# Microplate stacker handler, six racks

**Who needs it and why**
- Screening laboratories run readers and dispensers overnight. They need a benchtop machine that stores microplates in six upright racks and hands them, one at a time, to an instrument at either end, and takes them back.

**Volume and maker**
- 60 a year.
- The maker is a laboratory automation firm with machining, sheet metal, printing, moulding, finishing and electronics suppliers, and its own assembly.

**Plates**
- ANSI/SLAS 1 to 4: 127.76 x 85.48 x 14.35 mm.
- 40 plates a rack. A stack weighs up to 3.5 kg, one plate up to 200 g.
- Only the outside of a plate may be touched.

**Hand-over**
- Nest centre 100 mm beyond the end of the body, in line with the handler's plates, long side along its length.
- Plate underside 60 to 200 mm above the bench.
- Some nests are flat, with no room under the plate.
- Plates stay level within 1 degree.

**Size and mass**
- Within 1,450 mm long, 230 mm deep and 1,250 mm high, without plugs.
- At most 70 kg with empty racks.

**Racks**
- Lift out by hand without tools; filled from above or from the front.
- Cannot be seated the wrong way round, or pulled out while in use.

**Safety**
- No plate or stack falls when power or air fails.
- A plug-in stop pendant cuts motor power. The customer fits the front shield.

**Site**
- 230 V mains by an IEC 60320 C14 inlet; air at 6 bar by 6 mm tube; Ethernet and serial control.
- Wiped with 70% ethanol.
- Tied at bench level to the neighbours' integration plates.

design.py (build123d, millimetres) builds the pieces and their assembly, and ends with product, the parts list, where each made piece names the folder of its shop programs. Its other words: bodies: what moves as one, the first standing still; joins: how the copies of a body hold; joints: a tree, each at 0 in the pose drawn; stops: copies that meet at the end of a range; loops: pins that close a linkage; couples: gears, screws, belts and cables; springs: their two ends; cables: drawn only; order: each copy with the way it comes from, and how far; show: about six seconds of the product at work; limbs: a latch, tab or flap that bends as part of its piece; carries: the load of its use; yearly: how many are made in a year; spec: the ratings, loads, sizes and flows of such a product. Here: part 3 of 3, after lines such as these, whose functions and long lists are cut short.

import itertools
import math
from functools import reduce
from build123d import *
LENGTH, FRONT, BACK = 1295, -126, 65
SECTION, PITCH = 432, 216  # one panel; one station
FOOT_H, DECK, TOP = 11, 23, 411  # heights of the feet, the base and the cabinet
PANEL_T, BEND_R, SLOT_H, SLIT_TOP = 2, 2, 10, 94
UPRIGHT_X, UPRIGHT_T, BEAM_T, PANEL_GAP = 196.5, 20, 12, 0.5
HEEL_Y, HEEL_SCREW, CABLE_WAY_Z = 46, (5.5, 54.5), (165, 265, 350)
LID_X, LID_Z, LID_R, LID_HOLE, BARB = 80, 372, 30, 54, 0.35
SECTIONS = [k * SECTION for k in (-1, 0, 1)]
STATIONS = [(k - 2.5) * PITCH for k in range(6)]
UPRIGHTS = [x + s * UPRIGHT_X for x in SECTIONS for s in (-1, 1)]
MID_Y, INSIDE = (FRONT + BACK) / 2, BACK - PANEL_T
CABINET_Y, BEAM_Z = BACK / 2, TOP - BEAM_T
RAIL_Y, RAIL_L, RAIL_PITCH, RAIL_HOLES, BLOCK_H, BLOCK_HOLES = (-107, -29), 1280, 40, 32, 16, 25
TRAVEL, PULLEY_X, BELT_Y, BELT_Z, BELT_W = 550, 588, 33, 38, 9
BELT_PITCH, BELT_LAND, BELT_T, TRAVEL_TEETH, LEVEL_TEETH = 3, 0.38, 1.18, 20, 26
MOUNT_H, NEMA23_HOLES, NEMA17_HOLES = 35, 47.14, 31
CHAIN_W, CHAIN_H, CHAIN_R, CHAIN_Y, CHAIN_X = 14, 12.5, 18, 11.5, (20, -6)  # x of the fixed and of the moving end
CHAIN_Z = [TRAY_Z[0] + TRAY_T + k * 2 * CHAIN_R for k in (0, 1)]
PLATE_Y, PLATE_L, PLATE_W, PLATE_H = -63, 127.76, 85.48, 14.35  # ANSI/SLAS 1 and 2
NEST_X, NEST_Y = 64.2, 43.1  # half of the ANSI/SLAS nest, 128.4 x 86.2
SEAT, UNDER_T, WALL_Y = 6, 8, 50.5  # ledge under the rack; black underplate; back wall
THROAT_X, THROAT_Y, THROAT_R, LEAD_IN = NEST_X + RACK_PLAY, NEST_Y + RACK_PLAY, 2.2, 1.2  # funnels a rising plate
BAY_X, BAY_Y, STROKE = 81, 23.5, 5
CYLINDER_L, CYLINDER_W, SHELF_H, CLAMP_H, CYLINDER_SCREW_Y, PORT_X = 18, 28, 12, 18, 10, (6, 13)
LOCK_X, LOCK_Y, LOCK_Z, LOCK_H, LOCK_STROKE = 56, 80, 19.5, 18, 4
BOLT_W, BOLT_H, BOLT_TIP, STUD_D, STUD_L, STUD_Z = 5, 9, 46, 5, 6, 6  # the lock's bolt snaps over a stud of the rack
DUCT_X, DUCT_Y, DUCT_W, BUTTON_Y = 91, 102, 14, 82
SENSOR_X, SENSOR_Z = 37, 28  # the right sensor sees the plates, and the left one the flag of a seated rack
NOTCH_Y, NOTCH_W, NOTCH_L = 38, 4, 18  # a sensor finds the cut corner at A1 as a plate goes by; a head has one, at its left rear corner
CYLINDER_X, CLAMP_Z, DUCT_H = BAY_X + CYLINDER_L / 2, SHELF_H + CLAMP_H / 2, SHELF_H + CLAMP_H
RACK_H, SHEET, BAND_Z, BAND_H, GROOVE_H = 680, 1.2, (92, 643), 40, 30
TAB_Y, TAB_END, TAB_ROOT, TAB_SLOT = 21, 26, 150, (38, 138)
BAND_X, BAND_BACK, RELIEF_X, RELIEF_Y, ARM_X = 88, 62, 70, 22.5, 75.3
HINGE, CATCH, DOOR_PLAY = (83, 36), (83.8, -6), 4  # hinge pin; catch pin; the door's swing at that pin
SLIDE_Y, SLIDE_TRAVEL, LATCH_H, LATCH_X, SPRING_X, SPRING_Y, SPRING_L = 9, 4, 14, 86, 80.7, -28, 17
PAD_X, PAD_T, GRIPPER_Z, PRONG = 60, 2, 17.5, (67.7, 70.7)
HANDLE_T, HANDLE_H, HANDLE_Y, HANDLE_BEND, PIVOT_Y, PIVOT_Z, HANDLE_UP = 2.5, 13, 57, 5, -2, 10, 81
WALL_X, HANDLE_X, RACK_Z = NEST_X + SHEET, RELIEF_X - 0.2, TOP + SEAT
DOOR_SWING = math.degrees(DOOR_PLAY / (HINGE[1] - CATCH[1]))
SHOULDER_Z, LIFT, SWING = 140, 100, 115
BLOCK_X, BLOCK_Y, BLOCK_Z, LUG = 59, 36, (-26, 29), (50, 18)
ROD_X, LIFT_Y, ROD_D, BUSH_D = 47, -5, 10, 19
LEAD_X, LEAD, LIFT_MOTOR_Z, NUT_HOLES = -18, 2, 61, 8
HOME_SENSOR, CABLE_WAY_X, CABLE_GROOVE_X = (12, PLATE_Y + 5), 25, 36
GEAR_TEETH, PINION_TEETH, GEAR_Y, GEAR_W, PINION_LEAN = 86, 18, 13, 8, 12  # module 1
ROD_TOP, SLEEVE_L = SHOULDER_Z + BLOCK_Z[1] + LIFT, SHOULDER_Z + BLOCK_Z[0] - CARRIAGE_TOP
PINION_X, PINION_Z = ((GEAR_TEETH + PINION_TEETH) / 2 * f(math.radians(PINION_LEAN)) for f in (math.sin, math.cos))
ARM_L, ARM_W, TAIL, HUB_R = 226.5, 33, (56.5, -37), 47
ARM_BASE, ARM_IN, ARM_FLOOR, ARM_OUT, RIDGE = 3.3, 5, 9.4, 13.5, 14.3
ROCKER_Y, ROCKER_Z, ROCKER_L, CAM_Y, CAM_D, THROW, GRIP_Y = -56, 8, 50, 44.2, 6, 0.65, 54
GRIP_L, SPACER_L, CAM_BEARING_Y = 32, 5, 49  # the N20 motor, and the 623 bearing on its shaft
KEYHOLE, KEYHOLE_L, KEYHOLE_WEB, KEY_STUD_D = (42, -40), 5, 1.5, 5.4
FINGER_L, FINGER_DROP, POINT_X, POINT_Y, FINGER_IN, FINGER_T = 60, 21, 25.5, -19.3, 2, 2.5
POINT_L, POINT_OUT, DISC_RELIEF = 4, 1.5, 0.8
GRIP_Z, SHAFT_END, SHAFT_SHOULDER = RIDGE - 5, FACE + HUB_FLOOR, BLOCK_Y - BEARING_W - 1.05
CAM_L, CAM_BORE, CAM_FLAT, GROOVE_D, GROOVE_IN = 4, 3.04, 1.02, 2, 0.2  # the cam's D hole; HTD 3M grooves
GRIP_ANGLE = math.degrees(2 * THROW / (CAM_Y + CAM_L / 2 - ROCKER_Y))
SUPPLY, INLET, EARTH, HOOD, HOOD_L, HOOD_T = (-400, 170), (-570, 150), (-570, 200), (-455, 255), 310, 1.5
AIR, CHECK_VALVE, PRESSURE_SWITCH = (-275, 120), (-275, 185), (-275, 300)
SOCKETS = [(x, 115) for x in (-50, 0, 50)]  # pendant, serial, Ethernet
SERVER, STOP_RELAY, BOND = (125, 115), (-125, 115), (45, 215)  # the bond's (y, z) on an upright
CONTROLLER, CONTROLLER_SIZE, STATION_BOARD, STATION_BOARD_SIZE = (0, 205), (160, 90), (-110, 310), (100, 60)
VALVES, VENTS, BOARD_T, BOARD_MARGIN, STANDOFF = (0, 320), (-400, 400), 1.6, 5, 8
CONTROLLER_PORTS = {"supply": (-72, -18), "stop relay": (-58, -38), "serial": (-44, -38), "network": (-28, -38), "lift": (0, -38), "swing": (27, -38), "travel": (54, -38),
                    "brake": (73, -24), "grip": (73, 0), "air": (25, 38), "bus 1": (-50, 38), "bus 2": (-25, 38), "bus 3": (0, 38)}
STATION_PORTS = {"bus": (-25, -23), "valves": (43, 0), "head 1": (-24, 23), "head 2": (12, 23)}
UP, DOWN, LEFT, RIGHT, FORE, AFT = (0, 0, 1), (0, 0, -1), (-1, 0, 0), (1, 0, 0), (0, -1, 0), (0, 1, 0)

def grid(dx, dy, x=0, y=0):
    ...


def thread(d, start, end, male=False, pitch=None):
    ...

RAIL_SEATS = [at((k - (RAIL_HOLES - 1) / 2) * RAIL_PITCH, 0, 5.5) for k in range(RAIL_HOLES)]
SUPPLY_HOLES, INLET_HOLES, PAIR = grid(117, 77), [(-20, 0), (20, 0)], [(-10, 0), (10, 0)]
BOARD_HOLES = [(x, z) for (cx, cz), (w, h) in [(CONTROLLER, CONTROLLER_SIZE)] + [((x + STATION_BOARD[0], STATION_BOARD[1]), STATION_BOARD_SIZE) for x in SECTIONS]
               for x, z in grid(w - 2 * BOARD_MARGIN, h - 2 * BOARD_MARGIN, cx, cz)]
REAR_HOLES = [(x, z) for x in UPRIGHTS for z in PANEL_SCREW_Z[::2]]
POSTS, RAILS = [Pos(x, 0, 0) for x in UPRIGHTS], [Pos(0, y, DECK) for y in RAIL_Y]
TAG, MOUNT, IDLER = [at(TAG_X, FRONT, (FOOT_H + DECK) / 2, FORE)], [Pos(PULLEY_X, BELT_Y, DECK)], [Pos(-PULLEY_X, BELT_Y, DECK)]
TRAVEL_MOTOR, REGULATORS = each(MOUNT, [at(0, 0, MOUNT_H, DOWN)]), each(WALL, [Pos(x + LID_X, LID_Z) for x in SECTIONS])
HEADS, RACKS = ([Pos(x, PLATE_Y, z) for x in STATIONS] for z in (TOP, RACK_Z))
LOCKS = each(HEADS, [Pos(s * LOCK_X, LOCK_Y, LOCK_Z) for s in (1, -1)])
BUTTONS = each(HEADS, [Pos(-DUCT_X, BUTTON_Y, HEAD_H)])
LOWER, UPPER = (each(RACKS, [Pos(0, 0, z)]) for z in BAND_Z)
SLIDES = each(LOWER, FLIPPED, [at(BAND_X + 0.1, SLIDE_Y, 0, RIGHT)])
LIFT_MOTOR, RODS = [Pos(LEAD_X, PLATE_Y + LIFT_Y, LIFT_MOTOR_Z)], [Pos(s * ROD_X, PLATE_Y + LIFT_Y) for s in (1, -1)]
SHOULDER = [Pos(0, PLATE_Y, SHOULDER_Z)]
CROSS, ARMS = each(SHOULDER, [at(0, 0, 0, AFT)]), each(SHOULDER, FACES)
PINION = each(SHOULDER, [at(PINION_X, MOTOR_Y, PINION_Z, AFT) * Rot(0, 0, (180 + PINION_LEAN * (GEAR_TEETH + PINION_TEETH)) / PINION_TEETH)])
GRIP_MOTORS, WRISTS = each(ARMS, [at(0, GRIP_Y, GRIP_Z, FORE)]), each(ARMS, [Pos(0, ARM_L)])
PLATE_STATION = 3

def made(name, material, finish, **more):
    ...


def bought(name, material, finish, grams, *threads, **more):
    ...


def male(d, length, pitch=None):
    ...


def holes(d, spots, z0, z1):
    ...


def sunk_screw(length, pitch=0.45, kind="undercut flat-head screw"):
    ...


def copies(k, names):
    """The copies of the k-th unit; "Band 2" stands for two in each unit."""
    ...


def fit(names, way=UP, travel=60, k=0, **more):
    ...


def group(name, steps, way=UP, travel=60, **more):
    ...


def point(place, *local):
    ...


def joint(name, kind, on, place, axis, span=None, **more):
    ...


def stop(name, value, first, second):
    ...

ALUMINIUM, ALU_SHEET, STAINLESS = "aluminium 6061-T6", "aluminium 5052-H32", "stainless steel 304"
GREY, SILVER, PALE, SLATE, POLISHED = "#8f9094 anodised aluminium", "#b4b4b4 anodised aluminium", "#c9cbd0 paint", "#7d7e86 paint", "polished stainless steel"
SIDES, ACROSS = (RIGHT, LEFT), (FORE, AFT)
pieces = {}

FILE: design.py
for names, material, finish in [
    ("Base, End foot, Middle foot, Tie clamp, Head", ALUMINIUM, GREY),
    ("Upright, Beam, Motor mount, Clamp, Shelf, Band, Lower arm, Upper arm, Gripper, Carriage, Tongue, Belt clamp, Sleeve", ALUMINIUM, SILVER),
    ("Lift block, Motor plate, Shoulder pulley, Hub, Arm", ALUMINIUM, SILVER),
    ("Underplate", ALU_SHEET, "#1a1a1c anodised aluminium"),
    ("Slide button", "acetal (POM)", "black plastic"),
    ("Finger", ALUMINIUM, "#d8620f anodised aluminium"),
    ("Left panel, Middle panel, Right panel, Rear panel", ALU_SHEET, PALE),
    ("Idler plate", STAINLESS, "stainless steel"),
    ("Fascia, Guard, Upper cover, Lower cover, Arm cover", ALU_SHEET, "#c4c4c2 paint"),
    ("Lid", "PA12", PALE),
    ("Shell", "PA12", "#a2a2a2 paint"),
    ("Carriage cover", "PA12", SLATE),
    ("Tag plate, Right side, Left side, Door, Handle", STAINLESS, POLISHED),
    ("Gear", "aluminium 7075-T6", "aluminium"),
    ("Cross shaft", "stainless steel 303", "stainless steel"),
    ("Latch spring", STAINLESS, "stainless steel"),
    ("Latch, Pinion, Cam", "brass C360", "brass"),
    ("Gripper pad", "rubber NBR", "black rubber"),
    ("Controller, Station board", "FR4", "green plastic"),
    ("Wrist axle", "stainless steel 303", "stainless steel"),
    ("Hood, Chain tray", ALU_SHEET, "aluminium"),
]:
    for name in names.split(", "):
        pieces |= made(name, material, finish)
# The screws of the robot, the jaws and the racks are set with thread locker
for names, size in [
    ("Foot screw, Mount screw", "ISO4762 M5x16"), ("Head screw, Heel screw", "ISO4762 M5x20"), ("Beam screw", "ISO4762 M6x16"), ("Buffer screw", "ISO4762 M6x20"),
    ("Tie screw", "ISO4762 M4x16"), ("Travel motor screw, Idler screw", "ISO4762 M4x12"), ("Cylinder screw", "ISO4762 M4x45"),
    ("Belt screw, Plate screw, Tongue screw", "ISO4762 M3x14"), ("Rail screw", "ISO4762 M3x12"), ("Lock screw", "ISO4762 M3x16"), ("Swing motor screw, Board screw", "ISO4762 M3x6"),
    ("Block screw, Lift motor screw, Nut screw, Shell screw, Flange screw", "ISO4762 M3x10"),
    ("Panel screw, Rear screw, Bond screw", "ISO7380 M4x8"), ("Earth stud", "STUD M4x16"), ("Stop screw", "ISO7380 M5x10"), ("Supply screw", "ISO7380 M3x4"),
    ("Tag screw, Unit screw, Door screw, Chain screw", "ISO7380 M3x6"), ("Cover screw, Fascia screw, Tray screw, Hood screw", "ISO7380 M3x8"), ("Wrist screw", "ISO10642 M3x10"),
    ("Inlet screw", "ISO10642 M3x8"), ("Hub screw", "ISO7380 M3x10"), ("Pulley set screw, Pinion set screw", "ISO4026 M3x4"), ("Gear set screw", "ISO4026 M4x6"),
    ("Inlet nut, Hood nut", "ISO4032 M3"), ("Earth nut", "ISO4032 M4"), ("Sensor nut", "ISO4035 M8x1"), ("Socket nut", "ISO4035 M16x1.5"), ("Standoff", "STANDOFF M3x8"), ("Bearing", "BEARING 6802"),
    ("Hinge pin, Catch pin", "ISO2338 4x40"), ("Stop pin", "ISO2338 4x16"), ("Rocker pin", "ISO2338 5x50"), ("Hub dowel", "ISO2338 3x10"), ("Cam bearing", "BEARING 623"),
]:
    pieces |= {name: {"bought": size} for name in names.split(", ")}
NEMA17_THREADS = holes(3, grid(NEMA17_HOLES, NEMA17_HOLES), 0, -4.5)
for fixed, moving, unit, grams, fixed_threads, moving_threads in [
    ("Rail", "Rail block", "profile rail and carriage miniature 15, long, 1280 long, 6.37 kN", (1357, 92), [], holes(3, grid(BLOCK_HOLES, BLOCK_HOLES), BLOCK_H, BLOCK_H - 4)),
    ("Travel motor", "Travel shaft", "NEMA stepper motor 23, 56 x 56, D shaft 6.35, 1.1 N m, 1.4 A, with multi-turn absolute encoder", (760, 8), [], []),
    ("Swing motor", "Swing shaft", "NEMA stepper motor 17, 42 x 38, D shaft 5, 0.4 N m, 1.4 A, with 24 V power-off brake of 0.3 N m and magnetic encoder", (380, 5), NEMA17_THREADS, []),
    ("Lift motor", "Lead screw", "lead screw stepper motor 17 x 34, Tr8 x 2, cut to 170, 0.26 N m", (215, 65), NEMA17_THREADS, [thread(8, (0, 0, 2), (0, 0, 170), True, LEAD)]),
    ("Grip motor", "Grip shaft", "N20 gear motor with encoder, 12 x 10 x 32, 6 V 1 W, 60 rpm, 0.1 N m", (11, 1), [], []),
    ("Idler stud", "Idler", "toothed idler HTD 3M, 20 teeth, on ball bearings, with M5 stud", (7, 12), [male(5, 4.8)], []),
    ("Clamp cylinder", "Clamp rod", "miniature free-mount air cylinder 12 x 5, double-acting, 7 bar", (22, 3), [], [male(4, 4.5)]),
    ("Shelf cylinder", "Shelf rod", "miniature free-mount air cylinder 8 x 5, double-acting, 7 bar", (14, 2), [], [male(3, 6)]),
    ("Lock", "Lock pin", "solenoid latch with ramped bolt 24 V 4 W, stroke 4, sprung out by 1.5 N", (40, 10), holes(3, [(0, 0)], LOCK_H / 2, BOLT_H / 2), []),
    ("Release switch", "Release button", "panel push button 12 mm, momentary, raised, 2 A, lit 24 V", (9, 1), [male(12, 14, 1)], []),
    ("Regulator", "Regulator knob", "miniature air regulator 0.5 to 7 bar, with locking knob", (70, 8), holes(3, PAIR, 0, 6), []),
]:
    for name, weight, threads in zip((fixed, moving), grams, (fixed_threads, moving_threads)):
        pieces[name] = bought(unit, "steel", "ground steel", weight, *threads)
for names, material, finish in [("Clamp cylinder, Shelf cylinder, Regulator, Idler", "aluminium", "aluminium"), ("Regulator knob", "PA6", "black plastic"), ("Release button", "PC", "green plastic")]:
    for name in names.split(", "):
        pieces[name] |= {"material": material, "finish": finish}
pieces |= {
    "Side screw": sunk_screw(6), "Gripper screw": sunk_screw(6), "Arm screw": sunk_screw(6), "Slide screw": sunk_screw(10),
    "Face screw": sunk_screw(8, -1.1, "thread-forming undercut flat-head screw for plastics"),
    "Handle pivot": bought("low-head shoulder screw 4 x 3, M3", STAINLESS, "stainless steel", 1.2, male(3, 4)),
    "Wrist bush": bought("flanged polymer bush 8 x 10 x 5, flange 15 x 1", "acetal (POM)", "grey plastic", 0.4),
    "Lock stud": bought("self-clinching flush-head pin 5 x 6, for stainless sheet", "stainless steel 420", "stainless steel", 1),
    "Cover stud": bought("self-clinching flush keyhole stud, neck 4 x 1.55", STAINLESS, "#c4c4c2 paint", 0.6),
    "Lock washer": bought("serrated lock washer DIN 6798 A 4.3", "steel", "zinc steel", 0.1),
    "Chain end": bought("end link of energy chain 14 x 12.5, R18, 650 long", "PA6", "black plastic", 2, *holes(3, [(0, 0)], 0, 3.5)),
    "Check valve": bought("non-return valve for 6 mm air tube, 10 bar", "aluminium", "aluminium", 35, *holes(3, PAIR, 0, 6)),
    "Pressure switch": bought("air pressure switch 1 to 10 bar, 24 V, NPN", "PA6", "black plastic", 45, *holes(3, PAIR, 0, 6)),
    "Notch sensor": bought("infrared reflex sensor 4 x 4 x 18, 24 V", "brass", "black plastic", 2),
    "Power supply": bought("enclosed power supply 24 V 150 W, 6.5 A, 159 x 97 x 30", "aluminium", "aluminium", 480, *holes(3, SUPPLY_HOLES, 0, 3)),  # its screws may go in by 2 only
    "Mains inlet": bought("mains inlet module IEC 60320 C14, 250 V, with two-pole switch and 5 A fuse", "PA6", "black plastic", 30),
    "Pendant socket": bought("circular connector M12 A, 4 pins, panel, front mount", "brass", "nickel", 20, male(16, 14, 1.5)),
    "Serial socket": bought("circular connector M12 A, 5 pins, panel, front mount", "brass", "nickel", 20, male(16, 14, 1.5)),
    "Network socket": bought("circular connector M12 D, 4 pins, panel, front mount", "brass", "nickel", 20, male(16, 14, 1.5)),
    "Network server": bought("Ethernet to RS-232 server module, 5 V 1 W", "aluminium", "aluminium", 60, *holes(3, PAIR, 0, 6)),
    "Stop relay": bought("safety relay module 24 V, two force-guided contacts in series, 8 A", "PA6", "grey plastic", 60, *holes(3, PAIR, 0, 6)),
    "Air inlet": bought("bulkhead push-in fitting for 6 mm tube, M16 x 1.5", "brass", "nickel", 25, male(16, 14, 1.5)),
    "Valve island": bought("valve island, four 5/2 spring-return solenoid valves 24 V 1 W, 7 bar", "aluminium", "aluminium", 260, *holes(3, PAIR, 0, 6)),
    "Sensor": bought("infrared reflex sensor M8 x 30 with collar, 24 V", "brass", "black plastic", 9, male(8, 30, 1)),
    "Home sensor": bought("inductive sensor M8 x 60, 24 V, 1.6 on aluminium", "brass", "nickel", 20, male(8, 60, 1)),
    "Travel pulley": bought("timing pulley HTD 3M, 20 teeth, 9 mm belt, bore 6.35", "aluminium", "aluminium", 12, thread(3, (0, -7, 10), (0, -3.2, 10))),
    "Travel belt": bought("timing belt round-tooth 3 mm, 9 wide, endless, 2412 long, 804 teeth", "rubber", "black rubber", 55),
    "Levelling belt": bought("timing belt round-tooth 3 mm, 4 wide, endless, 531 long, 177 teeth", "rubber", "black rubber", 6),
    "Buffer": bought("rubber bumper ring 14 x 6 x 10", "rubber", "black rubber", 2),
    "Finger point": bought("cone-point set screw ISO 4027 M2 x 4", STAINLESS, "stainless steel", 0.1, male(2, POINT_L - 0.9)),
    "Guide rod": bought("hardened shaft 10 h6 x 230, one end tapped M5", "steel", "ground steel", 140, thread(5, (0, 0, ROD_TOP), (0, 0, ROD_TOP - 12))),
    "Stop washer": bought("large washer ISO 7093 M5", "steel", "zinc steel", 1.5),
    "Ball bush": bought("linear ball bearing LM10LUU", "steel", "ground steel", 62),
    "Lead nut": bought("flanged lead screw nut Tr8 x 2", "brass", "brass", 13, thread(8, (0, 0, -3.5), (0, 0, 11.5), pitch=LEAD)),
    "Motor spacer": bought("nylon distance sleeve 10 x 5.3 x 5", "PA6", "white plastic", 0.3),
    "Microplate": bought("96-well microplate, ANSI/SLAS 1 to 4", "PS", "clear", 45, prop=True),
}

# The robot. It runs only behind a front shield and with a stop pendant plugged in; neither is drawn
# Unpowered, the lead screw holds the head, the brake the arms, and the cams the grip; the valves rest with clamps shut and shelves out
bodies = {
    "frame": ["Base-1"],
    "drive": copies(0, "Travel shaft, Travel pulley, Pulley set screw"),
    "idler": ["Idler-1"],
    "travel": copies(0, "Carriage, Rail block 2, Block screw 8, Tongue, Tongue screw 2, Belt clamp, Belt screw 2, Carriage cover, Cover screw 2, Fascia, Fascia screw 2, Guard, "
                        "Lift motor, Lift motor screw 4, Home sensor, Sensor nut, Guide rod 2, Sleeve 2, Stop washer 2, Stop screw 2") + copies(1, "Chain end, Chain screw"),
    "lead screw": ["Lead screw-1"],
    "lift": copies(0, "Lift block, Ball bush 2, Lead nut, Nut screw 2, Bearing 2, Motor plate, Plate screw 2, Swing motor, Swing motor screw 4, Shell, Shell screw 2, "
                      "Upper cover 2, Lower cover 2, Face screw 12, Shoulder pulley 2, Flange screw 4"),
    "pinion": copies(0, "Swing shaft, Pinion, Pinion set screw"),
    "swing": copies(0, "Cross shaft, Gear, Gear set screw, Hub 2, Hub screw 4, Hub dowel 4, Stop pin 2"),
}
UNDER_RACK, RACK_LIFT, SWING_LIFT = STATIONS[PLATE_STATION], 60, 22  # the arms swing with the head raised so far
joints = [
    joint("drive", "hinge", "frame", MOUNT[0], UP),
    joint("idler", "hinge", "frame", IDLER[0], UP),
    joint("travel", "slide", "frame", RAILS[0], RIGHT, (-TRAVEL, TRAVEL)),
    joint("lead screw", "hinge", "travel", LIFT_MOTOR[0], DOWN),
    joint("lift", "slide", "travel", SHOULDER[0], UP, (0, LIFT), after={"travel": -UNDER_RACK}),
    joint("pinion", "hinge", "lift", PINION[0], AFT, holds_by=copies(0, "Swing shaft, Swing motor")),
    joint("swing", "hinge", "lift", SHOULDER[0], AFT, (-SWING, SWING), after={"travel": -UNDER_RACK, "lift": SWING_LIFT}),
]
stops = [stop("travel", TRAVEL, "Tongue-1", "Buffer-1"), stop("travel", -TRAVEL, "Tongue-1", "Buffer-2"),
         stop("lift", 0, "Ball bush-1", "Sleeve-1"), stop("lift", LIFT, "Ball bush-1", "Stop washer-1"),
         *[stop("swing", s * SWING, "Stop pin-1", "Shoulder pulley-1") for s in (1, -1)]]
couples = [
    {"follows": "idler", "drive": "drive", "between": ["Idler-1", "Travel pulley-1"], "belt": "Travel belt-1"},
    {"follows": "travel", "drive": "drive", "ratio": TRAVEL_TEETH * BELT_PITCH / 360, "between": ["Belt clamp-1", "Travel pulley-1"], "belt": "Travel belt-1"},
    {"follows": "lift", "drive": "lead screw", "ratio": LEAD / 360, "between": ["Lead nut-1", "Lead screw-1"]},
    {"follows": "swing", "drive": "pinion", "ratio": -PINION_TEETH / GEAR_TEETH, "between": ["Gear-1", "Pinion-1"]},
]
joins = [[f"{a}-{i + 1}", f"{b}-1", "glue"] for a, b, n in (("Guide rod", "Carriage", 2), ("Ball bush", "Lift block", 2), ("Guard", "Carriage cover", 1)) for i in range(n)]
joins += [[clinched, "Rear panel-1", "press"] for clinched in copies(0, f"Standoff {len(BOARD_HOLES)}, Earth stud")]  # self-clinching
joins += [[dowel, "Cross shaft-1", "press"] for dowel in copies(0, "Hub dowel 4")]
joins += [[f"Lid-{i + 1}", f"{side} panel-1", "snap"] for i, side in enumerate(("Left", "Middle", "Right"))]
loops, limbs, springs = [], [], []
for k, out in enumerate(ACROSS):
    n = k + 1
    bodies |= {f"grip {n}": copies(k, "Arm, Rocker pin, Arm cover, Cover stud 2, Arm screw, Grip motor, Cam bearing, Motor spacer, Levelling belt, Wrist axle, Wrist screw"),
               f"cam {n}": copies(k, "Grip shaft, Cam"), f"wrist {n}": copies(k, "Finger, Wrist bush, Finger point 2")}
    joints += [joint(f"grip {n}", "hinge", "swing", ARMS[k] * Pos(0, ROCKER_Y, ROCKER_Z), SIDES[1 - k], (0, GRIP_ANGLE)),
               joint(f"cam {n}", "hinge", f"grip {n}", GRIP_MOTORS[k], UP, (0, 180)),
               joint(f"wrist {n}", "hinge", f"grip {n}", WRISTS[k], AFT)]
    # The shoulder pulley stands still, and the belt keeps the finger level
    couples += [{"follows": f"wrist {n}", "drive": "swing", "ratio": -1, "between": [f"Finger-{n}", f"Shoulder pulley-{n}"], "belt": f"Levelling belt-{n}"}]
    loops += [{"between": ["swing", f"cam {n}"], "type": "slot", "at": point(ARMS[k], 0, CAM_Y + CAM_L / 2, GRIP_Z - THROW), "axis": UP, "along": RIGHT}]
    stops += [stop(f"cam {n}", angle, f"Cam-{n}", f"Hub-{n}") for angle in (0, 180)]  # the cam homes on its open stop, and counts from there
    joins += [[f"Stop pin-{n}", f"Hub-{n}", "press"], [f"Rocker pin-{n}", f"Arm-{n}", "press"], [f"Wrist bush-{n}", f"Finger-{n}", "press"], [f"Cam-{n}", f"Grip shaft-{n}", "glue"],
              *[[stud, f"Arm cover-{n}", "press"] for stud in copies(k, "Cover stud 2")]]
for k, place in enumerate(REGULATORS):
    bodies[f"knob {k + 1}"] = copies(k, "Regulator knob")
    joints += [joint(f"knob {k + 1}", "hinge", "frame", place, AFT, holds_by=copies(k, "Regulator knob, Regulator"))]

for k, place in enumerate(RACKS):
    n, rack = k + 1, f"rack {k + 1}"
    apart = {} if k == PLATE_STATION else {"after": {rack: RACK_LIFT} | {f"lock {2 * k + i}": LOCK_STROKE for i in (1, 2)}}
    bodies |= {rack: copies(k, "Right side, Left side, Lock stud 2, Band 2, Side screw 12, Gripper 2, Gripper pad 2, Gripper screw 4, Hinge pin 4, Catch pin 4, Handle pivot 2"),
               f"handle {n}": [f"Handle-{n}"], f"release {n}": [f"Release button-{n}"]}
    joints += [joint(rack, "slide", "frame", place, UP, (0, RACK_LIFT), comes_out=True, lifts_off=True, after={f"lock {2 * k + i}": LOCK_STROKE for i in (1, 2)}),
               joint(f"handle {n}", "hinge", rack, UPPER[k] * Pos(0, PIVOT_Y, PIVOT_Z), RIGHT, (0, HANDLE_UP), holds_by="hand"),
               joint(f"release {n}", "slide", "frame", BUTTONS[k], DOWN, (0, 2))]
    stops += [stop(rack, 0, f"Right side-{n}", f"Head-{n}"), *[stop(f"handle {n}", a, f"Handle-{n}", f"Band-{2 * n}") for a in (0, HANDLE_UP)]]
    joins += [[f"Notch sensor-{n}", f"Head-{n}", "glue"]]
    joins += [[pin, band, "press"] for i, band in enumerate(copies(k, "Band 2")) for pin in copies(2 * k + i, "Hinge pin 2, Catch pin 2")]
    for i, (s, side) in enumerate(((1, "Right"), (-1, "Left"))):
        j = 2 * k + i
        m, door, slide = j + 1, f"door {j + 1}", f"slide {j + 1}"
        bodies |= {door: copies(j, "Door, Lower arm, Upper arm, Door screw 2, Latch spring"), slide: copies(j, "Latch, Slide button, Slide screw"),
                   f"clamp {m}": copies(j, "Clamp, Clamp rod"), f"shelf {m}": copies(j, "Shelf, Shelf rod"), f"lock {m}": copies(j, "Lock pin")}
        joints += [joint(door, "hinge", rack, LOWER[k] * Pos(s * HINGE[0], HINGE[1]), (0, 0, s), (0, DOOR_SWING), after={slide: SLIDE_TRAVEL}),
                   joint(slide, "slide", door, SLIDES[j], FORE, (0, SLIDE_TRAVEL)),
                   joint(f"clamp {m}", "slide", "frame", HEADS[k] * Pos(s * BAY_X, 0, CLAMP_Z), SIDES[i], (0, STROKE), **apart),
                   joint(f"shelf {m}", "slide", "frame", HEADS[k] * Pos(s * BAY_X, 0, SHELF_H / 2), SIDES[1 - i], (0, STROKE)),
                   joint(f"lock {m}", "slide", "frame", LOCKS[j], AFT, (0, LOCK_STROKE))]
        stops += [*[stop(door, a, f"Lower arm-{m}", f"Catch pin-{4 * k + i + 1}") for a in (0, DOOR_SWING)],
                  *[stop(slide, a, f"Slide button-{m}", f"Lower arm-{m}") for a in (0, SLIDE_TRAVEL)]]
        limbs += [{"name": f"tab {m}", "of": f"{side} side-{n}", "box": [[s * NEST_X - 5, -TAB_Y - 1, 0], [s * NEST_X + 5, TAB_Y + 1, TAB_ROOT]],
                   "at": point(place, s * (NEST_X + SHEET / 2), 0, TAB_ROOT), "axis": [0, -s, 0], "range": [0, 2.1], "with": copies(j, "Gripper, Gripper pad, Gripper screw 2"), **apart}]
        if not apart:
            loops += [{"between": [f"clamp {m}", f"tab {m}"], "type": "slot", "at": point(place, s * sum(PRONG) / 2, 0, 12), "axis": AFT, "along": UP}]
        springs += [{"copy": f"Latch spring-{m}", "from": [door, point(LOWER[k], s * SPRING_X, SPRING_Y, 0)], "to": [slide, point(LOWER[k], s * SPRING_X, SPRING_Y + SPRING_L, 0)]}]
        joins += [[f"Gripper pad-{m}", f"Gripper-{m}", "glue"], [f"Lock stud-{m}", f"{side} side-{n}", "press"]]
bodies["plate"] = ["Microplate-1"]
CLAMPS = [f"clamp {2 * PLATE_STATION + i}" for i in (1, 2)]
joints += [joint("plate", "slide", "frame", RACKS[PLATE_STATION], UP, (SWING_LIFT - LIFT, RACK_H + 100), loose=True, after=dict.fromkeys(CLAMPS, STROKE))]


def head_steps(k):
    steps = [fit("Head", k=k), fit("Sensor 2", FORE, 35, k), fit("Notch sensor", DOWN, 10, k), fit("Release switch, Release button", k=k)]
    for j, out in zip((2 * k, 2 * k + 1), SIDES[::-1]):
        for jaw in ("Clamp", "Shelf"):
            steps += group(f"{jaw} {j + 1}", [fit(f"{jaw} cylinder, {jaw} rod", k=j), fit(jaw, out, 20, j)], DOWN)
        steps += [fit("Lock, Lock pin", DOWN, k=j)]
    return steps + [fit("Lock screw 2", k=k), fit("Underplate 2", DOWN, k=k), fit("Cylinder screw 4", DOWN, k=k)]


def rack_steps(k):
    screws = copies(k, "Side screw 12")
    steps = [fit("Right side, Left side", k=k), fit("Lock stud 2", FORE, 10, k), fit("Band 2", AFT, 120, k), {"put": screws[2::3], "from": FORE, "travel": 10}]
    for i, (out, inward) in enumerate((SIDES, SIDES[::-1])):
        j = 2 * k + i
        latch = group(f"latch {j + 1}", [fit("Latch", k=j), fit("Latch spring", FORE, 20, j)], inward, 20)
        door = [fit("Lower arm", k=j), *latch, fit("Slide button", out, 10, j), fit("Slide screw", out, 15, j), fit("Door", inward, 20, j), fit("Upper arm", out, 20, j), fit("Door screw 2", inward, 10, j)]
        steps += [{"put": screws[3 * i::6] + screws[3 * i + 1::6], "from": inward, "travel": 10},
                  *group(f"gripper {j + 1}", [fit("Gripper", k=j), fit("Gripper pad", inward, 10, j)], out, 40), fit("Gripper screw 2", inward, 10, j),
                  *group(f"door {j + 1}", door, out, 40)]
    return steps + [fit("Hinge pin 4, Catch pin 4", UP, 45, k), fit("Handle", k=k), *[fit("Handle pivot", SIDES[1 - i], 10, 2 * k + i) for i in (0, 1)]]


def arm_steps(k, out, inward):
    """The belt goes over the shoulder pulley slack; the finger is then laid into it, level."""
    n = k + 1
    arm = [fit("Arm", k=k), fit("Hub", inward, 20, k), fit("Stop pin", inward, 15, k), fit("Rocker pin", SIDES[k], 90, k), fit("Levelling belt", inward, 20, k)]
    finger = [fit("Finger", k=k), fit("Wrist bush", out, 10, k), fit("Finger point 2", out, 10, k)]
    motor = [fit("Grip motor, Grip shaft", k=k), fit("Cam bearing", DOWN, 15, k), fit("Cam", DOWN, 15, k)]
    slid = lambda name, steps, *path: [{"group": name, "steps": steps}, {"put": ["@" + name], "path": [*path, [0, 0, 400]]}]
    off = [0, 11 * out[1], 0]
    return [fit("Upper cover, Lower cover", out, 20, k), fit("Face screw 6", out, 15, k), *slid(f"arm {n}", arm, [0, 12.5 * out[1], 0], [70, 0, 100]), fit("Hub screw 2", out, 15, k),
            *group(f"finger {n}", finger, inward, 20), fit("Wrist axle", inward, 15, k), fit("Wrist screw", inward, 15, k),
            *slid(f"grip motor {n}", motor, [0, 0, SPACER_L], off), fit("Motor spacer", out, 20, k),
            *slid(f"arm cover {n}", [fit("Arm cover", k=k), fit("Cover stud 2", out, 10, k)], [0, 0, KEYHOLE_L], off), fit("Arm screw", out, 15, k)]


RAIL_SCREWS = copies(0, f"Rail screw {2 * RAIL_HOLES}")
COVERED = [screw for screw, seat in zip(RAIL_SCREWS, 2 * RAIL_SEATS) if abs(seat.position.X) < RAIL_PITCH]
ROBOT_HEAD = [
    fit("Lift block"), fit("Ball bush 2"), fit("Lead nut", DOWN), fit("Nut screw 2", DOWN), fit("Gear", UP, 80), fit("Cross shaft", FORE, 120), fit("Gear set screw", DOWN, 40),
    *[fit(names, out, 40, k) for k, out in enumerate(ACROSS) for names in ("Hub dowel 2", "Bearing", "Shoulder pulley", "Flange screw 2")],
    *group("swing drive", [fit("Motor plate"), fit("Swing motor, Swing shaft", FORE), fit("Swing motor screw 4", AFT), fit("Pinion", AFT), fit("Pinion set screw", PINION[0].y_axis.direction, 10)]),
    fit("Plate screw 2")]
SERVICES = [
    fit("Rear panel"), fit(f"Standoff {len(BOARD_HOLES)}, Earth stud", AFT), fit("Controller, Station board 3", FORE), fit(f"Board screw {len(BOARD_HOLES)}", FORE),
    fit("Power supply, Hood, Valve island 3, Check valve, Pressure switch, Network server, Stop relay", FORE), *[fit("Regulator, Regulator knob", FORE, k=k) for k in range(3)],
    fit("Mains inlet, Pendant socket, Serial socket, Network socket, Air inlet, Hood screw 2, Supply screw 4, Unit screw 20", AFT), fit("Inlet screw 2", AFT),
    fit("Inlet nut 2, Hood nut 2, Socket nut 4", FORE), *[fit(name, FORE, k=k) for k in (0, 1) for name in ("Lock washer", "Earth nut")]]
order = [
    fit("Base"), fit("Buffer 2"), fit("Buffer screw 2"), *[fit("Rail, Rail block", k=k) for k in (0, 1)], {"put": [screw for screw in RAIL_SCREWS if screw not in COVERED], "from": UP, "travel": 30},
    {"put": COVERED, "from": UP, "travel": 30, "aside": {block: [2 * RAIL_PITCH, 0, 0] for block in copies(0, "Rail block 2")}},
    fit("Upright 6, Motor mount"), fit("Lock washer", RIGHT, k=2), fit("Bond screw", RIGHT), fit("Heel screw 12, Mount screw 2", DOWN), fit("End foot 2, Middle foot", DOWN), fit("Foot screw 6", DOWN),
    *[fit(names, out, k=k) for k, out in enumerate(SIDES) for names in ("Tie clamp", "Tie screw 2")], fit("Tag plate", FORE), fit("Tag screw 2", FORE),
    *group("travel drive", [fit("Travel motor, Travel shaft"), fit("Travel pulley", DOWN), fit("Pulley set screw", FORE)]), fit("Travel motor screw 4", UP, 80),
    fit("Idler plate"), fit("Idler stud, Idler"), {"put": ["Travel belt-1"], "in_place": "threaded"}, fit("Idler screw 2"),
    fit("Tongue"), fit("Belt clamp"), fit("Belt screw 2", FORE, 20),
    *group("carriage", [fit("Carriage"), fit("Lift motor, Lead screw", DOWN, 200), fit("Lift motor screw 4"), fit("Guide rod 2, Home sensor"), fit("Sensor nut")]), fit("Block screw 8, Tongue screw 2"),
    *group("carriage cover", [fit("Carriage cover"), fit("Guard", LEFT)], UP, 250), *[fit("Cover screw", out, k=k) for k, out in enumerate(SIDES)],
    fit("Fascia", FORE), fit("Fascia screw 2", FORE), fit("Sleeve 2", UP, 210), *group("robot head", ROBOT_HEAD, UP, 210),
    fit("Stop washer 2"), fit("Stop screw 2"), fit("Shell", FORE, 120), fit("Shell screw 2", FORE),
    *arm_steps(0, FORE, AFT), *arm_steps(1, AFT, FORE),
    fit("Chain end", k=1), fit("Chain screw", DOWN, 10, 1), *group("chain tray", [fit("Chain tray"), fit("Chain end", AFT), fit("Chain screw", DOWN)], LEFT, 2 * SECTION), fit("Tray screw 3", DOWN, 10),
    fit("Beam"), fit("Beam screw 6"),
    *[step for k in range(6) for step in group(f"head {k + 1}", head_steps(k))], fit("Head screw 24", DOWN, 25),
    *group("services", SERVICES, AFT, 80), fit(f"Rear screw {len(REAR_HOLES)}", AFT),
    # All is wired and piped through the open front before the panels close it
    fit("Middle panel", LEFT, 2 * SECTION + 10), fit("Left panel", LEFT, SECTION + 10), fit("Right panel", RIGHT, SECTION + 10), fit("Panel screw 18, Lid 3", FORE),
    # A rack's studs push the bolts back as it goes in
    *[step for k in range(6) for step in group(f"rack {k + 1}", rack_steps(k), aside={pin: [0, LOCK_STROKE, 0] for pin in copies(k, "Lock pin 2")})],
    fit("Microplate", UP, RACK_H)]


# Leads and air tubes; ring lugs, ties, and the tees by which one valve feeds two cylinders are left out
def cable(d, colour, *points, bodies=()):
    """It runs through the points, which lie on the frame unless bodies says otherwise."""
    path = [Vector(p) for p in points]
    ways = [(path[min(i + 1, len(path) - 1)] - path[max(i - 1, 0)]).normalized() for i in range(len(path))]
    return {"d": d, "finish": f"{colour} plastic", "through": [[body, list(p), list(way)] for body, p, way in zip(bodies or ["frame"] * len(path), path, ways)]}


def plug(board, port):
    """The point on a board where a cable ends, and one in front of it."""
    x, z = board[0] + port[0], board[1] + port[1]
    return [(x, INSIDE + PANEL_T - STANDOFF - BOARD_T, z), (x, CABINET_Y, z)]

def past(x0, x1, z, y=CABINET_Y):
    """Through the cable ways of the uprights between x0 and x1."""
    return [(x, y, z) for x in sorted(UPRIGHTS, reverse=x0 > x1) if min(x0, x1) < x < max(x0, x1)]


def chain_run(lane=0):
    """The energy chain's middle line, on the frame and on the carriage; its loop is long enough for the whole travel."""
    y, (low, high), bend = CHAIN_Y + lane, (z + CHAIN_H / 2 for z in CHAIN_Z), -TRAVEL / 2 - 10
    return ([(CHAIN_X[0] - 9, y, low), (bend / 2, y, low), (bend, y, low), (bend - CHAIN_R, y, low + CHAIN_R), (bend, y, high)], [(CHAIN_X[1] - 9, y, high)])


def trailing(d, colour, port, lane, carriage, shift=0, **beyond):
    """It runs in the energy chain, down the tongue, and out beside it."""
    # The rise to the head is coiled
    (fixed, moving), x = chain_run(lane / 2), CABLE_GROOVE_X + lane / 2
    way = {"frame": [*PORTS[port], (80, 30, 130), (70, 26, 80), (45, CHAIN_Y, CHAIN_Z[0] + 7), *fixed],
           "travel": [*moving, (10, 18, CHAIN_Z[1] + 5), (20 + lane / 2, 21.5, 80), (20 + lane / 2, 21, 48), (22 + lane, 5, 28), (22 + lane, -7, 28), (x, -11, 40), (x, -20, 42), (x, -50, 40), *carriage], **beyond}
    return cable(d, colour, *[(u + shift, v, w) for run in way.values() for u, v, w in run], bodies=[body for body, run in way.items() for _ in run])


PORTS = {name: plug(CONTROLLER, port) for name, port in CONTROLLER_PORTS.items()}
RISER = [(CABLE_WAY_X + 4, PLATE_Y + LIFT_Y + 4, 34), *[(CABLE_WAY_X, PLATE_Y + LIFT_Y, z) for z in (45, 90)]]
TERMINALS = [[(SUPPLY[0] - 71, y, SUPPLY[1] + z) for y in (47, 25)] for z in (-36, -26, -16, 20, 30)]  # live, neutral, earth, 0 V, 24 V
TABS = [[(INLET[0] + x, y, INLET[1] + z) for y in (41, 25)] for x, z in ((-4, -14), (4, -14), (0, 12))]
STUD = [(EARTH[0], y, EARTH[1]) for y in (49, 35)]
SWING_LEAD = [(CABLE_WAY_X, PLATE_Y + y, SHOULDER_Z + z) for y, z in ((LIFT_Y, -20), (LIFT_Y, 20), (-12, 25), (-30, 25), (-34, PINION_Z - 13))]
cables = [
    cable(2.5, "brown", *TABS[0], *TERMINALS[0][::-1]), cable(2.5, "blue", *TABS[1], *TERMINALS[1][::-1]),
    cable(2.5, "green-yellow", *TABS[2], *STUD[::-1]), cable(2.5, "green-yellow", *STUD, *TERMINALS[2][::-1]),
    cable(2.5, "green-yellow", *STUD, *[(UPRIGHTS[0] + UPRIGHT_T / 2 + x, *BOND) for x in (20, 2)]),  # to the frame, and by masked seats to the front panels
    *[cable(2.5, colour, *TERMINALS[3 + i], (SUPPLY[0] + 90, 25, CABLE_WAY_Z[0] + 4 * i), *past(SUPPLY[0], 0, CABLE_WAY_Z[0] + 4 * i),
            *plug(CONTROLLER, (CONTROLLER_PORTS["supply"][0], CONTROLLER_PORTS["supply"][1] + 5 * i - 2.5))[::-1]) for i, colour in enumerate(("black", "red"))],
    # The pendant's loop holds the stop relay in; the controller's supply to the motors and the brake runs out through its contacts and back
    cable(4, "grey", (STOP_RELAY[0] + 30, 50, STOP_RELAY[1]), (STOP_RELAY[0] + 50, 35, STOP_RELAY[1]), (SOCKETS[0][0], 35, STOP_RELAY[1]), (SOCKETS[0][0], 51, STOP_RELAY[1])),
    cable(6, "grey", *PORTS["stop relay"], (STOP_RELAY[0], 40, STOP_RELAY[1] + 35), (STOP_RELAY[0], 50, STOP_RELAY[1] + 20)),
    cable(4, "grey", *PORTS["serial"], *[(SOCKETS[1][0], y, SOCKETS[1][1]) for y in (CABINET_Y, 51)]),
    cable(4, "grey", *PORTS["network"], (SERVER[0], 40, SERVER[1] + 35), (SERVER[0], 50, SERVER[1] + 20)),
    cable(4, "grey", (SERVER[0] - 30, 50, SERVER[1]), (SERVER[0] - 50, 35, SERVER[1]), (SOCKETS[2][0], 35, SERVER[1]), (SOCKETS[2][0], 51, SERVER[1])),
    cable(5, "black", *PORTS["travel"], *past(0, PULLEY_X, CABLE_WAY_Z[0]), (PULLEY_X, BELT_Y, 150), (PULLEY_X, BELT_Y, DECK + MOUNT_H + 80)),
    cable(CHAIN_H, "black", *sum(chain_run(), []), bodies=["frame"] * 5 + ["travel"]),  # the energy chain's links
    trailing(4, "black", "lift", -2, [(25, -60, 33), (10, PLATE_Y + LIFT_Y, 31), (LEAD_X + 21, PLATE_Y + LIFT_Y, 31)]),
    trailing(3, "grey", "lift", 1.5, [(28, -54, 35), (*HOME_SENSOR, 35), (*HOME_SENSOR, SHOULDER_Z + BLOCK_Z[0] - 61)]),
    trailing(4, "black", "swing", 5, RISER, lift=SWING_LEAD), trailing(2, "grey", "brake", 3, RISER, shift=-3, lift=SWING_LEAD),
    # The check valve keeps the air in; the switch reports its loss, and the shelves are run out under every stack
    cable(6, "blue", (AIR[0], 51, AIR[1]), (AIR[0], 25, AIR[1] + 10), (AIR[0], 50, CHECK_VALVE[1] - 32), (AIR[0], 54, CHECK_VALVE[1] - 20)),
    cable(6, "blue", *[(AIR[0], 54, z) for z in (CHECK_VALVE[1] + 20, PRESSURE_SWITCH[1] - 15)]),
    cable(6, "blue", (AIR[0] - 15, 50, PRESSURE_SWITCH[1]), (SECTIONS[0] + 70, 45, VALVES[1] - 10), (SECTIONS[0] + 45, 45, VALVES[1] - 10)),
    cable(3, "grey", *PORTS["air"], *past(0, AIR[0], CABLE_WAY_Z[1] + 12, 25), (AIR[0], 25, PRESSURE_SWITCH[1] - 10), (AIR[0], 38, PRESSURE_SWITCH[1])),
]
for k, x in enumerate(SECTIONS):
    board = (x + STATION_BOARD[0], STATION_BOARD[1])
    ports = {name: plug(board, port) for name, port in STATION_PORTS.items()}
    cables += [cable(4, "grey", *PORTS[f"bus {k + 1}"], *past(0, board[0], CABLE_WAY_Z[1], 25), *ports["bus"][::-1]),
               cable(4, "grey", *ports["valves"], (x - 55, 40, VALVES[1] - 12), (x - 45, 45, VALVES[1] - 12)),
               *[cable(4, "blue", (x + dx, 50, VALVES[1] + 20), (x + dx + 10, 50, LID_Z + dz), (x + LID_X - 15, 50, LID_Z + dz)) for dx, dz in ((10, 8), (25, -6))]]
    if k:
        cables += [cable(6, "blue", (x - SECTION + 30, 45, VALVES[1] - 20), (x - SECTION + 60, 40, CABLE_WAY_Z[1] + 5), *past(x - SECTION, x, CABLE_WAY_Z[1] + 5, 40),
                         (x - 50, 40, CABLE_WAY_Z[1] + 5), (x - 30, 45, VALVES[1] - 20))]
    for i, head in enumerate(HEADS[2 * k:2 * k + 2]):
        local = lambda *points: [point(head, *p) for p in points]
        port = ports[f"head {i + 1}"][0]
        down = lambda pin: [(u + 2.5 * (pin - 4.5), v, w) for u, v, w in [*local((-4, 86, 0), (-4, 84, -60)), (port[0], 20, port[2]), port]]
        cables += [cable(4, "grey", *local((-DUCT_X, BUTTON_Y, 22), (-DUCT_X, DUCT_Y - 6, 22), (-78, DUCT_Y, 25), (-35, DUCT_Y, 25)), *down(1)),
                   cable(2, "grey", *local((-THROAT_X - LEAD_IN - NOTCH_L, NOTCH_Y, 2), (-87, 46, 3), (-87, DUCT_Y - 3, 18), (-78, DUCT_Y, 18), (-35, DUCT_Y, 18)), *down(4))]
        for s in (1, -1):
            cables += [*[cable(1.5, colour, *local((s * LOCK_X, LOCK_Y + 14, z), (s * (LOCK_X - 4), DUCT_Y - 2, z), (s * 30, DUCT_Y - 2, z)), *down(pin))
                         for colour, z, pin in (("red", 21, 6), ("black", 15, 8))],
                       cable(4, "grey", *local((s * SENSOR_X, WALL_Y + 30, SENSOR_Z), (s * 30, 90, SENSOR_Z)), *down(2 + (s > 0)))]
            for t, (barb, z) in enumerate(itertools.product(PORT_X, (SHELF_H / 2, CLAMP_Z))):
                u, lane, drop = s * (BAY_X + barb), 3 + 3.2 * t, 18 + s * (2 + 3.2 * t)
                cables += [cable(3, "blue", *local((u, CYLINDER_W / 2 + 5, z), (u, 60, lane), (u, DUCT_Y - 8, lane), (s * 78, DUCT_Y + 3, lane), (s * 45, DUCT_Y + 3, lane), (drop, DUCT_Y, -8), (drop, DUCT_Y, -65)),
                                 (x + (2 * i - 1) * 45, 36 + 3 * s, VALVES[1] + 15 - 5 * t))]
for k, s in enumerate((1, -1)):
    head = [point(ARMS[k], *p) for p in ((s * 36, -36, -20), (s * 36, -30, -5), (s * 33, 0, -4), (s * 29, 12, -1), (s * 13, 26, -0.5))]
    arm = [point(ARMS[k], *p) for p in ((s * 11, 34, 2.6), (s * 11, GRIP_Y, 2.6), (s * 2, GRIP_Y + 26, 2.6), (0, GRIP_Y + GRIP_L - 2, RIDGE - 10))]
    # The encoder's cores run with these, in a slack turn round the shoulder pulley
    cables += [trailing(1.2, colour, "grip", -3 - s, RISER, shift=shift, lift=head, **{f"grip {k + 1}": arm}) for colour, shift in (("red", 1.25), ("black", -1.25))]


def robot(travel=None, lift=None, swing=None):
    """The motors' angles for a place of the robot."""
    turns = (("drive", travel, 360 / (TRAVEL_TEETH * BELT_PITCH)), ("lead screw", lift, 360 / LEAD), ("pinion", swing, -GEAR_TEETH / PINION_TEETH))
    return {motor: value * ratio for motor, value, ratio in turns if value is not None}


PICK = RACK_Z + TAB_END + 1.2 - SHOULDER_Z - ARM_L - POINT_Y  # the lift at which the points meet the middle of the plate's flange
SHELVES, CAMS = [name.replace("clamp", "shelf") for name in CLAMPS], ["cam 1", "cam 2"]
carry = lambda lift: robot(lift=lift) | {"plate": lift - PICK}
show = [{"move": move, "seconds": seconds} for move, seconds in [
    (robot(UNDER_RACK), 0.5), (robot(lift=PICK), 0.6), (dict.fromkeys(CAMS, 94), 0.2), (dict.fromkeys(CLAMPS + SHELVES, STROKE), 0.3),
    (carry(PICK - TAB_END), 0.4), (dict.fromkeys(SHELVES, 0), 0.2), (carry(SWING_LIFT), 0.5), (carry(PICK), 0.6),
    (dict.fromkeys(CLAMPS, 0), 0.2), (dict.fromkeys(CAMS, 0), 0.2), (robot(lift=SWING_LIFT), 0.5), (robot(swing=-90), 0.8), (robot(STATIONS[0]), 0.9)]]


def act(name, moves, span, grip, place, by, curve, hold="Base-1"):
    return {"act": name, "joint": moves, "from": span[0], "to": span[1], "grip": grip, "at": place, "hold": hold, "by": by, "curve": curve, "source": "worked"}


THUMB_TAB, HANDLE_BAR = point(LOWER[0], 83, -55, 0), point(UPPER[0], 0, HANDLE_Y + 1, BAND_H / 2 + 7)
acts = [
    act("key press", "release 1", (0, 2), "Release button-1", point(BUTTONS[0], 0, 0, 4), ["the switch's own spring"], [[0, 2], [1.5, 4], [2, 5]]),
    act("raise handle", "handle 1", (0, HANDLE_UP), "Handle-1", HANDLE_BAR, [["Handle-1", "Handle pivot-1"]], [[0, 0.6], [45, 0.3], [HANDLE_UP, -0.1]]),
    act("lift", "rack 1", (0, RACK_LIFT), "Band-2", point(UPPER[0], 0, BAND_BACK, 0), [["Right side-1", "Head-1"]], [[0, 25], [38, 25], [RACK_LIFT, 24]]),
    act("slide door release", "slide 1", (0, SLIDE_TRAVEL), "Slide button-1", point(SLIDES[0], 8.7, 0, 2), ["Latch spring-1"], [[0, 4], [SLIDE_TRAVEL, 6]]),
    act("open rack door", "door 1", (0, DOOR_SWING), "Lower arm-1", THUMB_TAB, [["Lower arm-1", "Hinge pin-1"]], [[0, 0.3], [DOOR_SWING, 0.2]]),
    act("load plate from above", "plate", (RACK_H, 0), "Microplate-1", point(RACKS[PLATE_STATION], 0, -41, TAB_END + 8), [["Microplate-1", "Right side-4"]], [[RACK_H, -0.4], [0, -0.4]]),
    act("shut rack door", "door 1", (DOOR_SWING, 0), "Lower arm-1", THUMB_TAB, [["Latch-1", "Catch pin-1"], "Latch spring-1"], [[DOOR_SWING, 0.3], [0, 0.3]]),
    act("knob detent", "knob 1", (0, 360), "Regulator knob-1", point(REGULATORS[0], 11, 0, 54), ["the regulator's own spring"], [[0, 60], [360, 90]]),  # its lid is prised off first
]

FULL_STACK, FULL_PLATE = 40, 2.5  # newtons; the arms lift a whole stack, but swing with one plate
product = {
    "name": "Six-rack microplate stacker handler", "yearly": 60, "pieces": pieces, "bodies": bodies, "joins": joins, "joints": joints, "stops": stops,
    "couples": couples, "loops": loops, "limbs": limbs, "springs": springs, "cables": cables, "order": order, "show": show,
    "carries": [{"on": copies(0, "Gripper 2"), "newtons": FULL_STACK}, {"on": copies(0, "Finger 2"), "newtons": FULL_PLATE}],
    "spec": {
        "size": [LENGTH, 207, RACK_Z + RACK_H], "grams": 61900, "volts": 230, "watts": 150, "meets": ["ethanol"], "range_c": [4, 40],
        "mates": [["Microplate-1", "SBS plate"], ["Microplate-1", "wells 96"], [f"Gripper-{2 * PLATE_STATION + 1}", "SBS nest"]],
        "work": [{"drive": "clamp 1", "by": "fluid", "out": "clamp 1", "travel": STROKE, "newtons": 40, "rated": 70}],
        "loads": [{"on": finger, "newtons": FULL_STACK / 2, "way": DOWN} for finger in copies(0, "Finger 2")],  # only while the arms stand upright
        "acts": acts,
    },
}
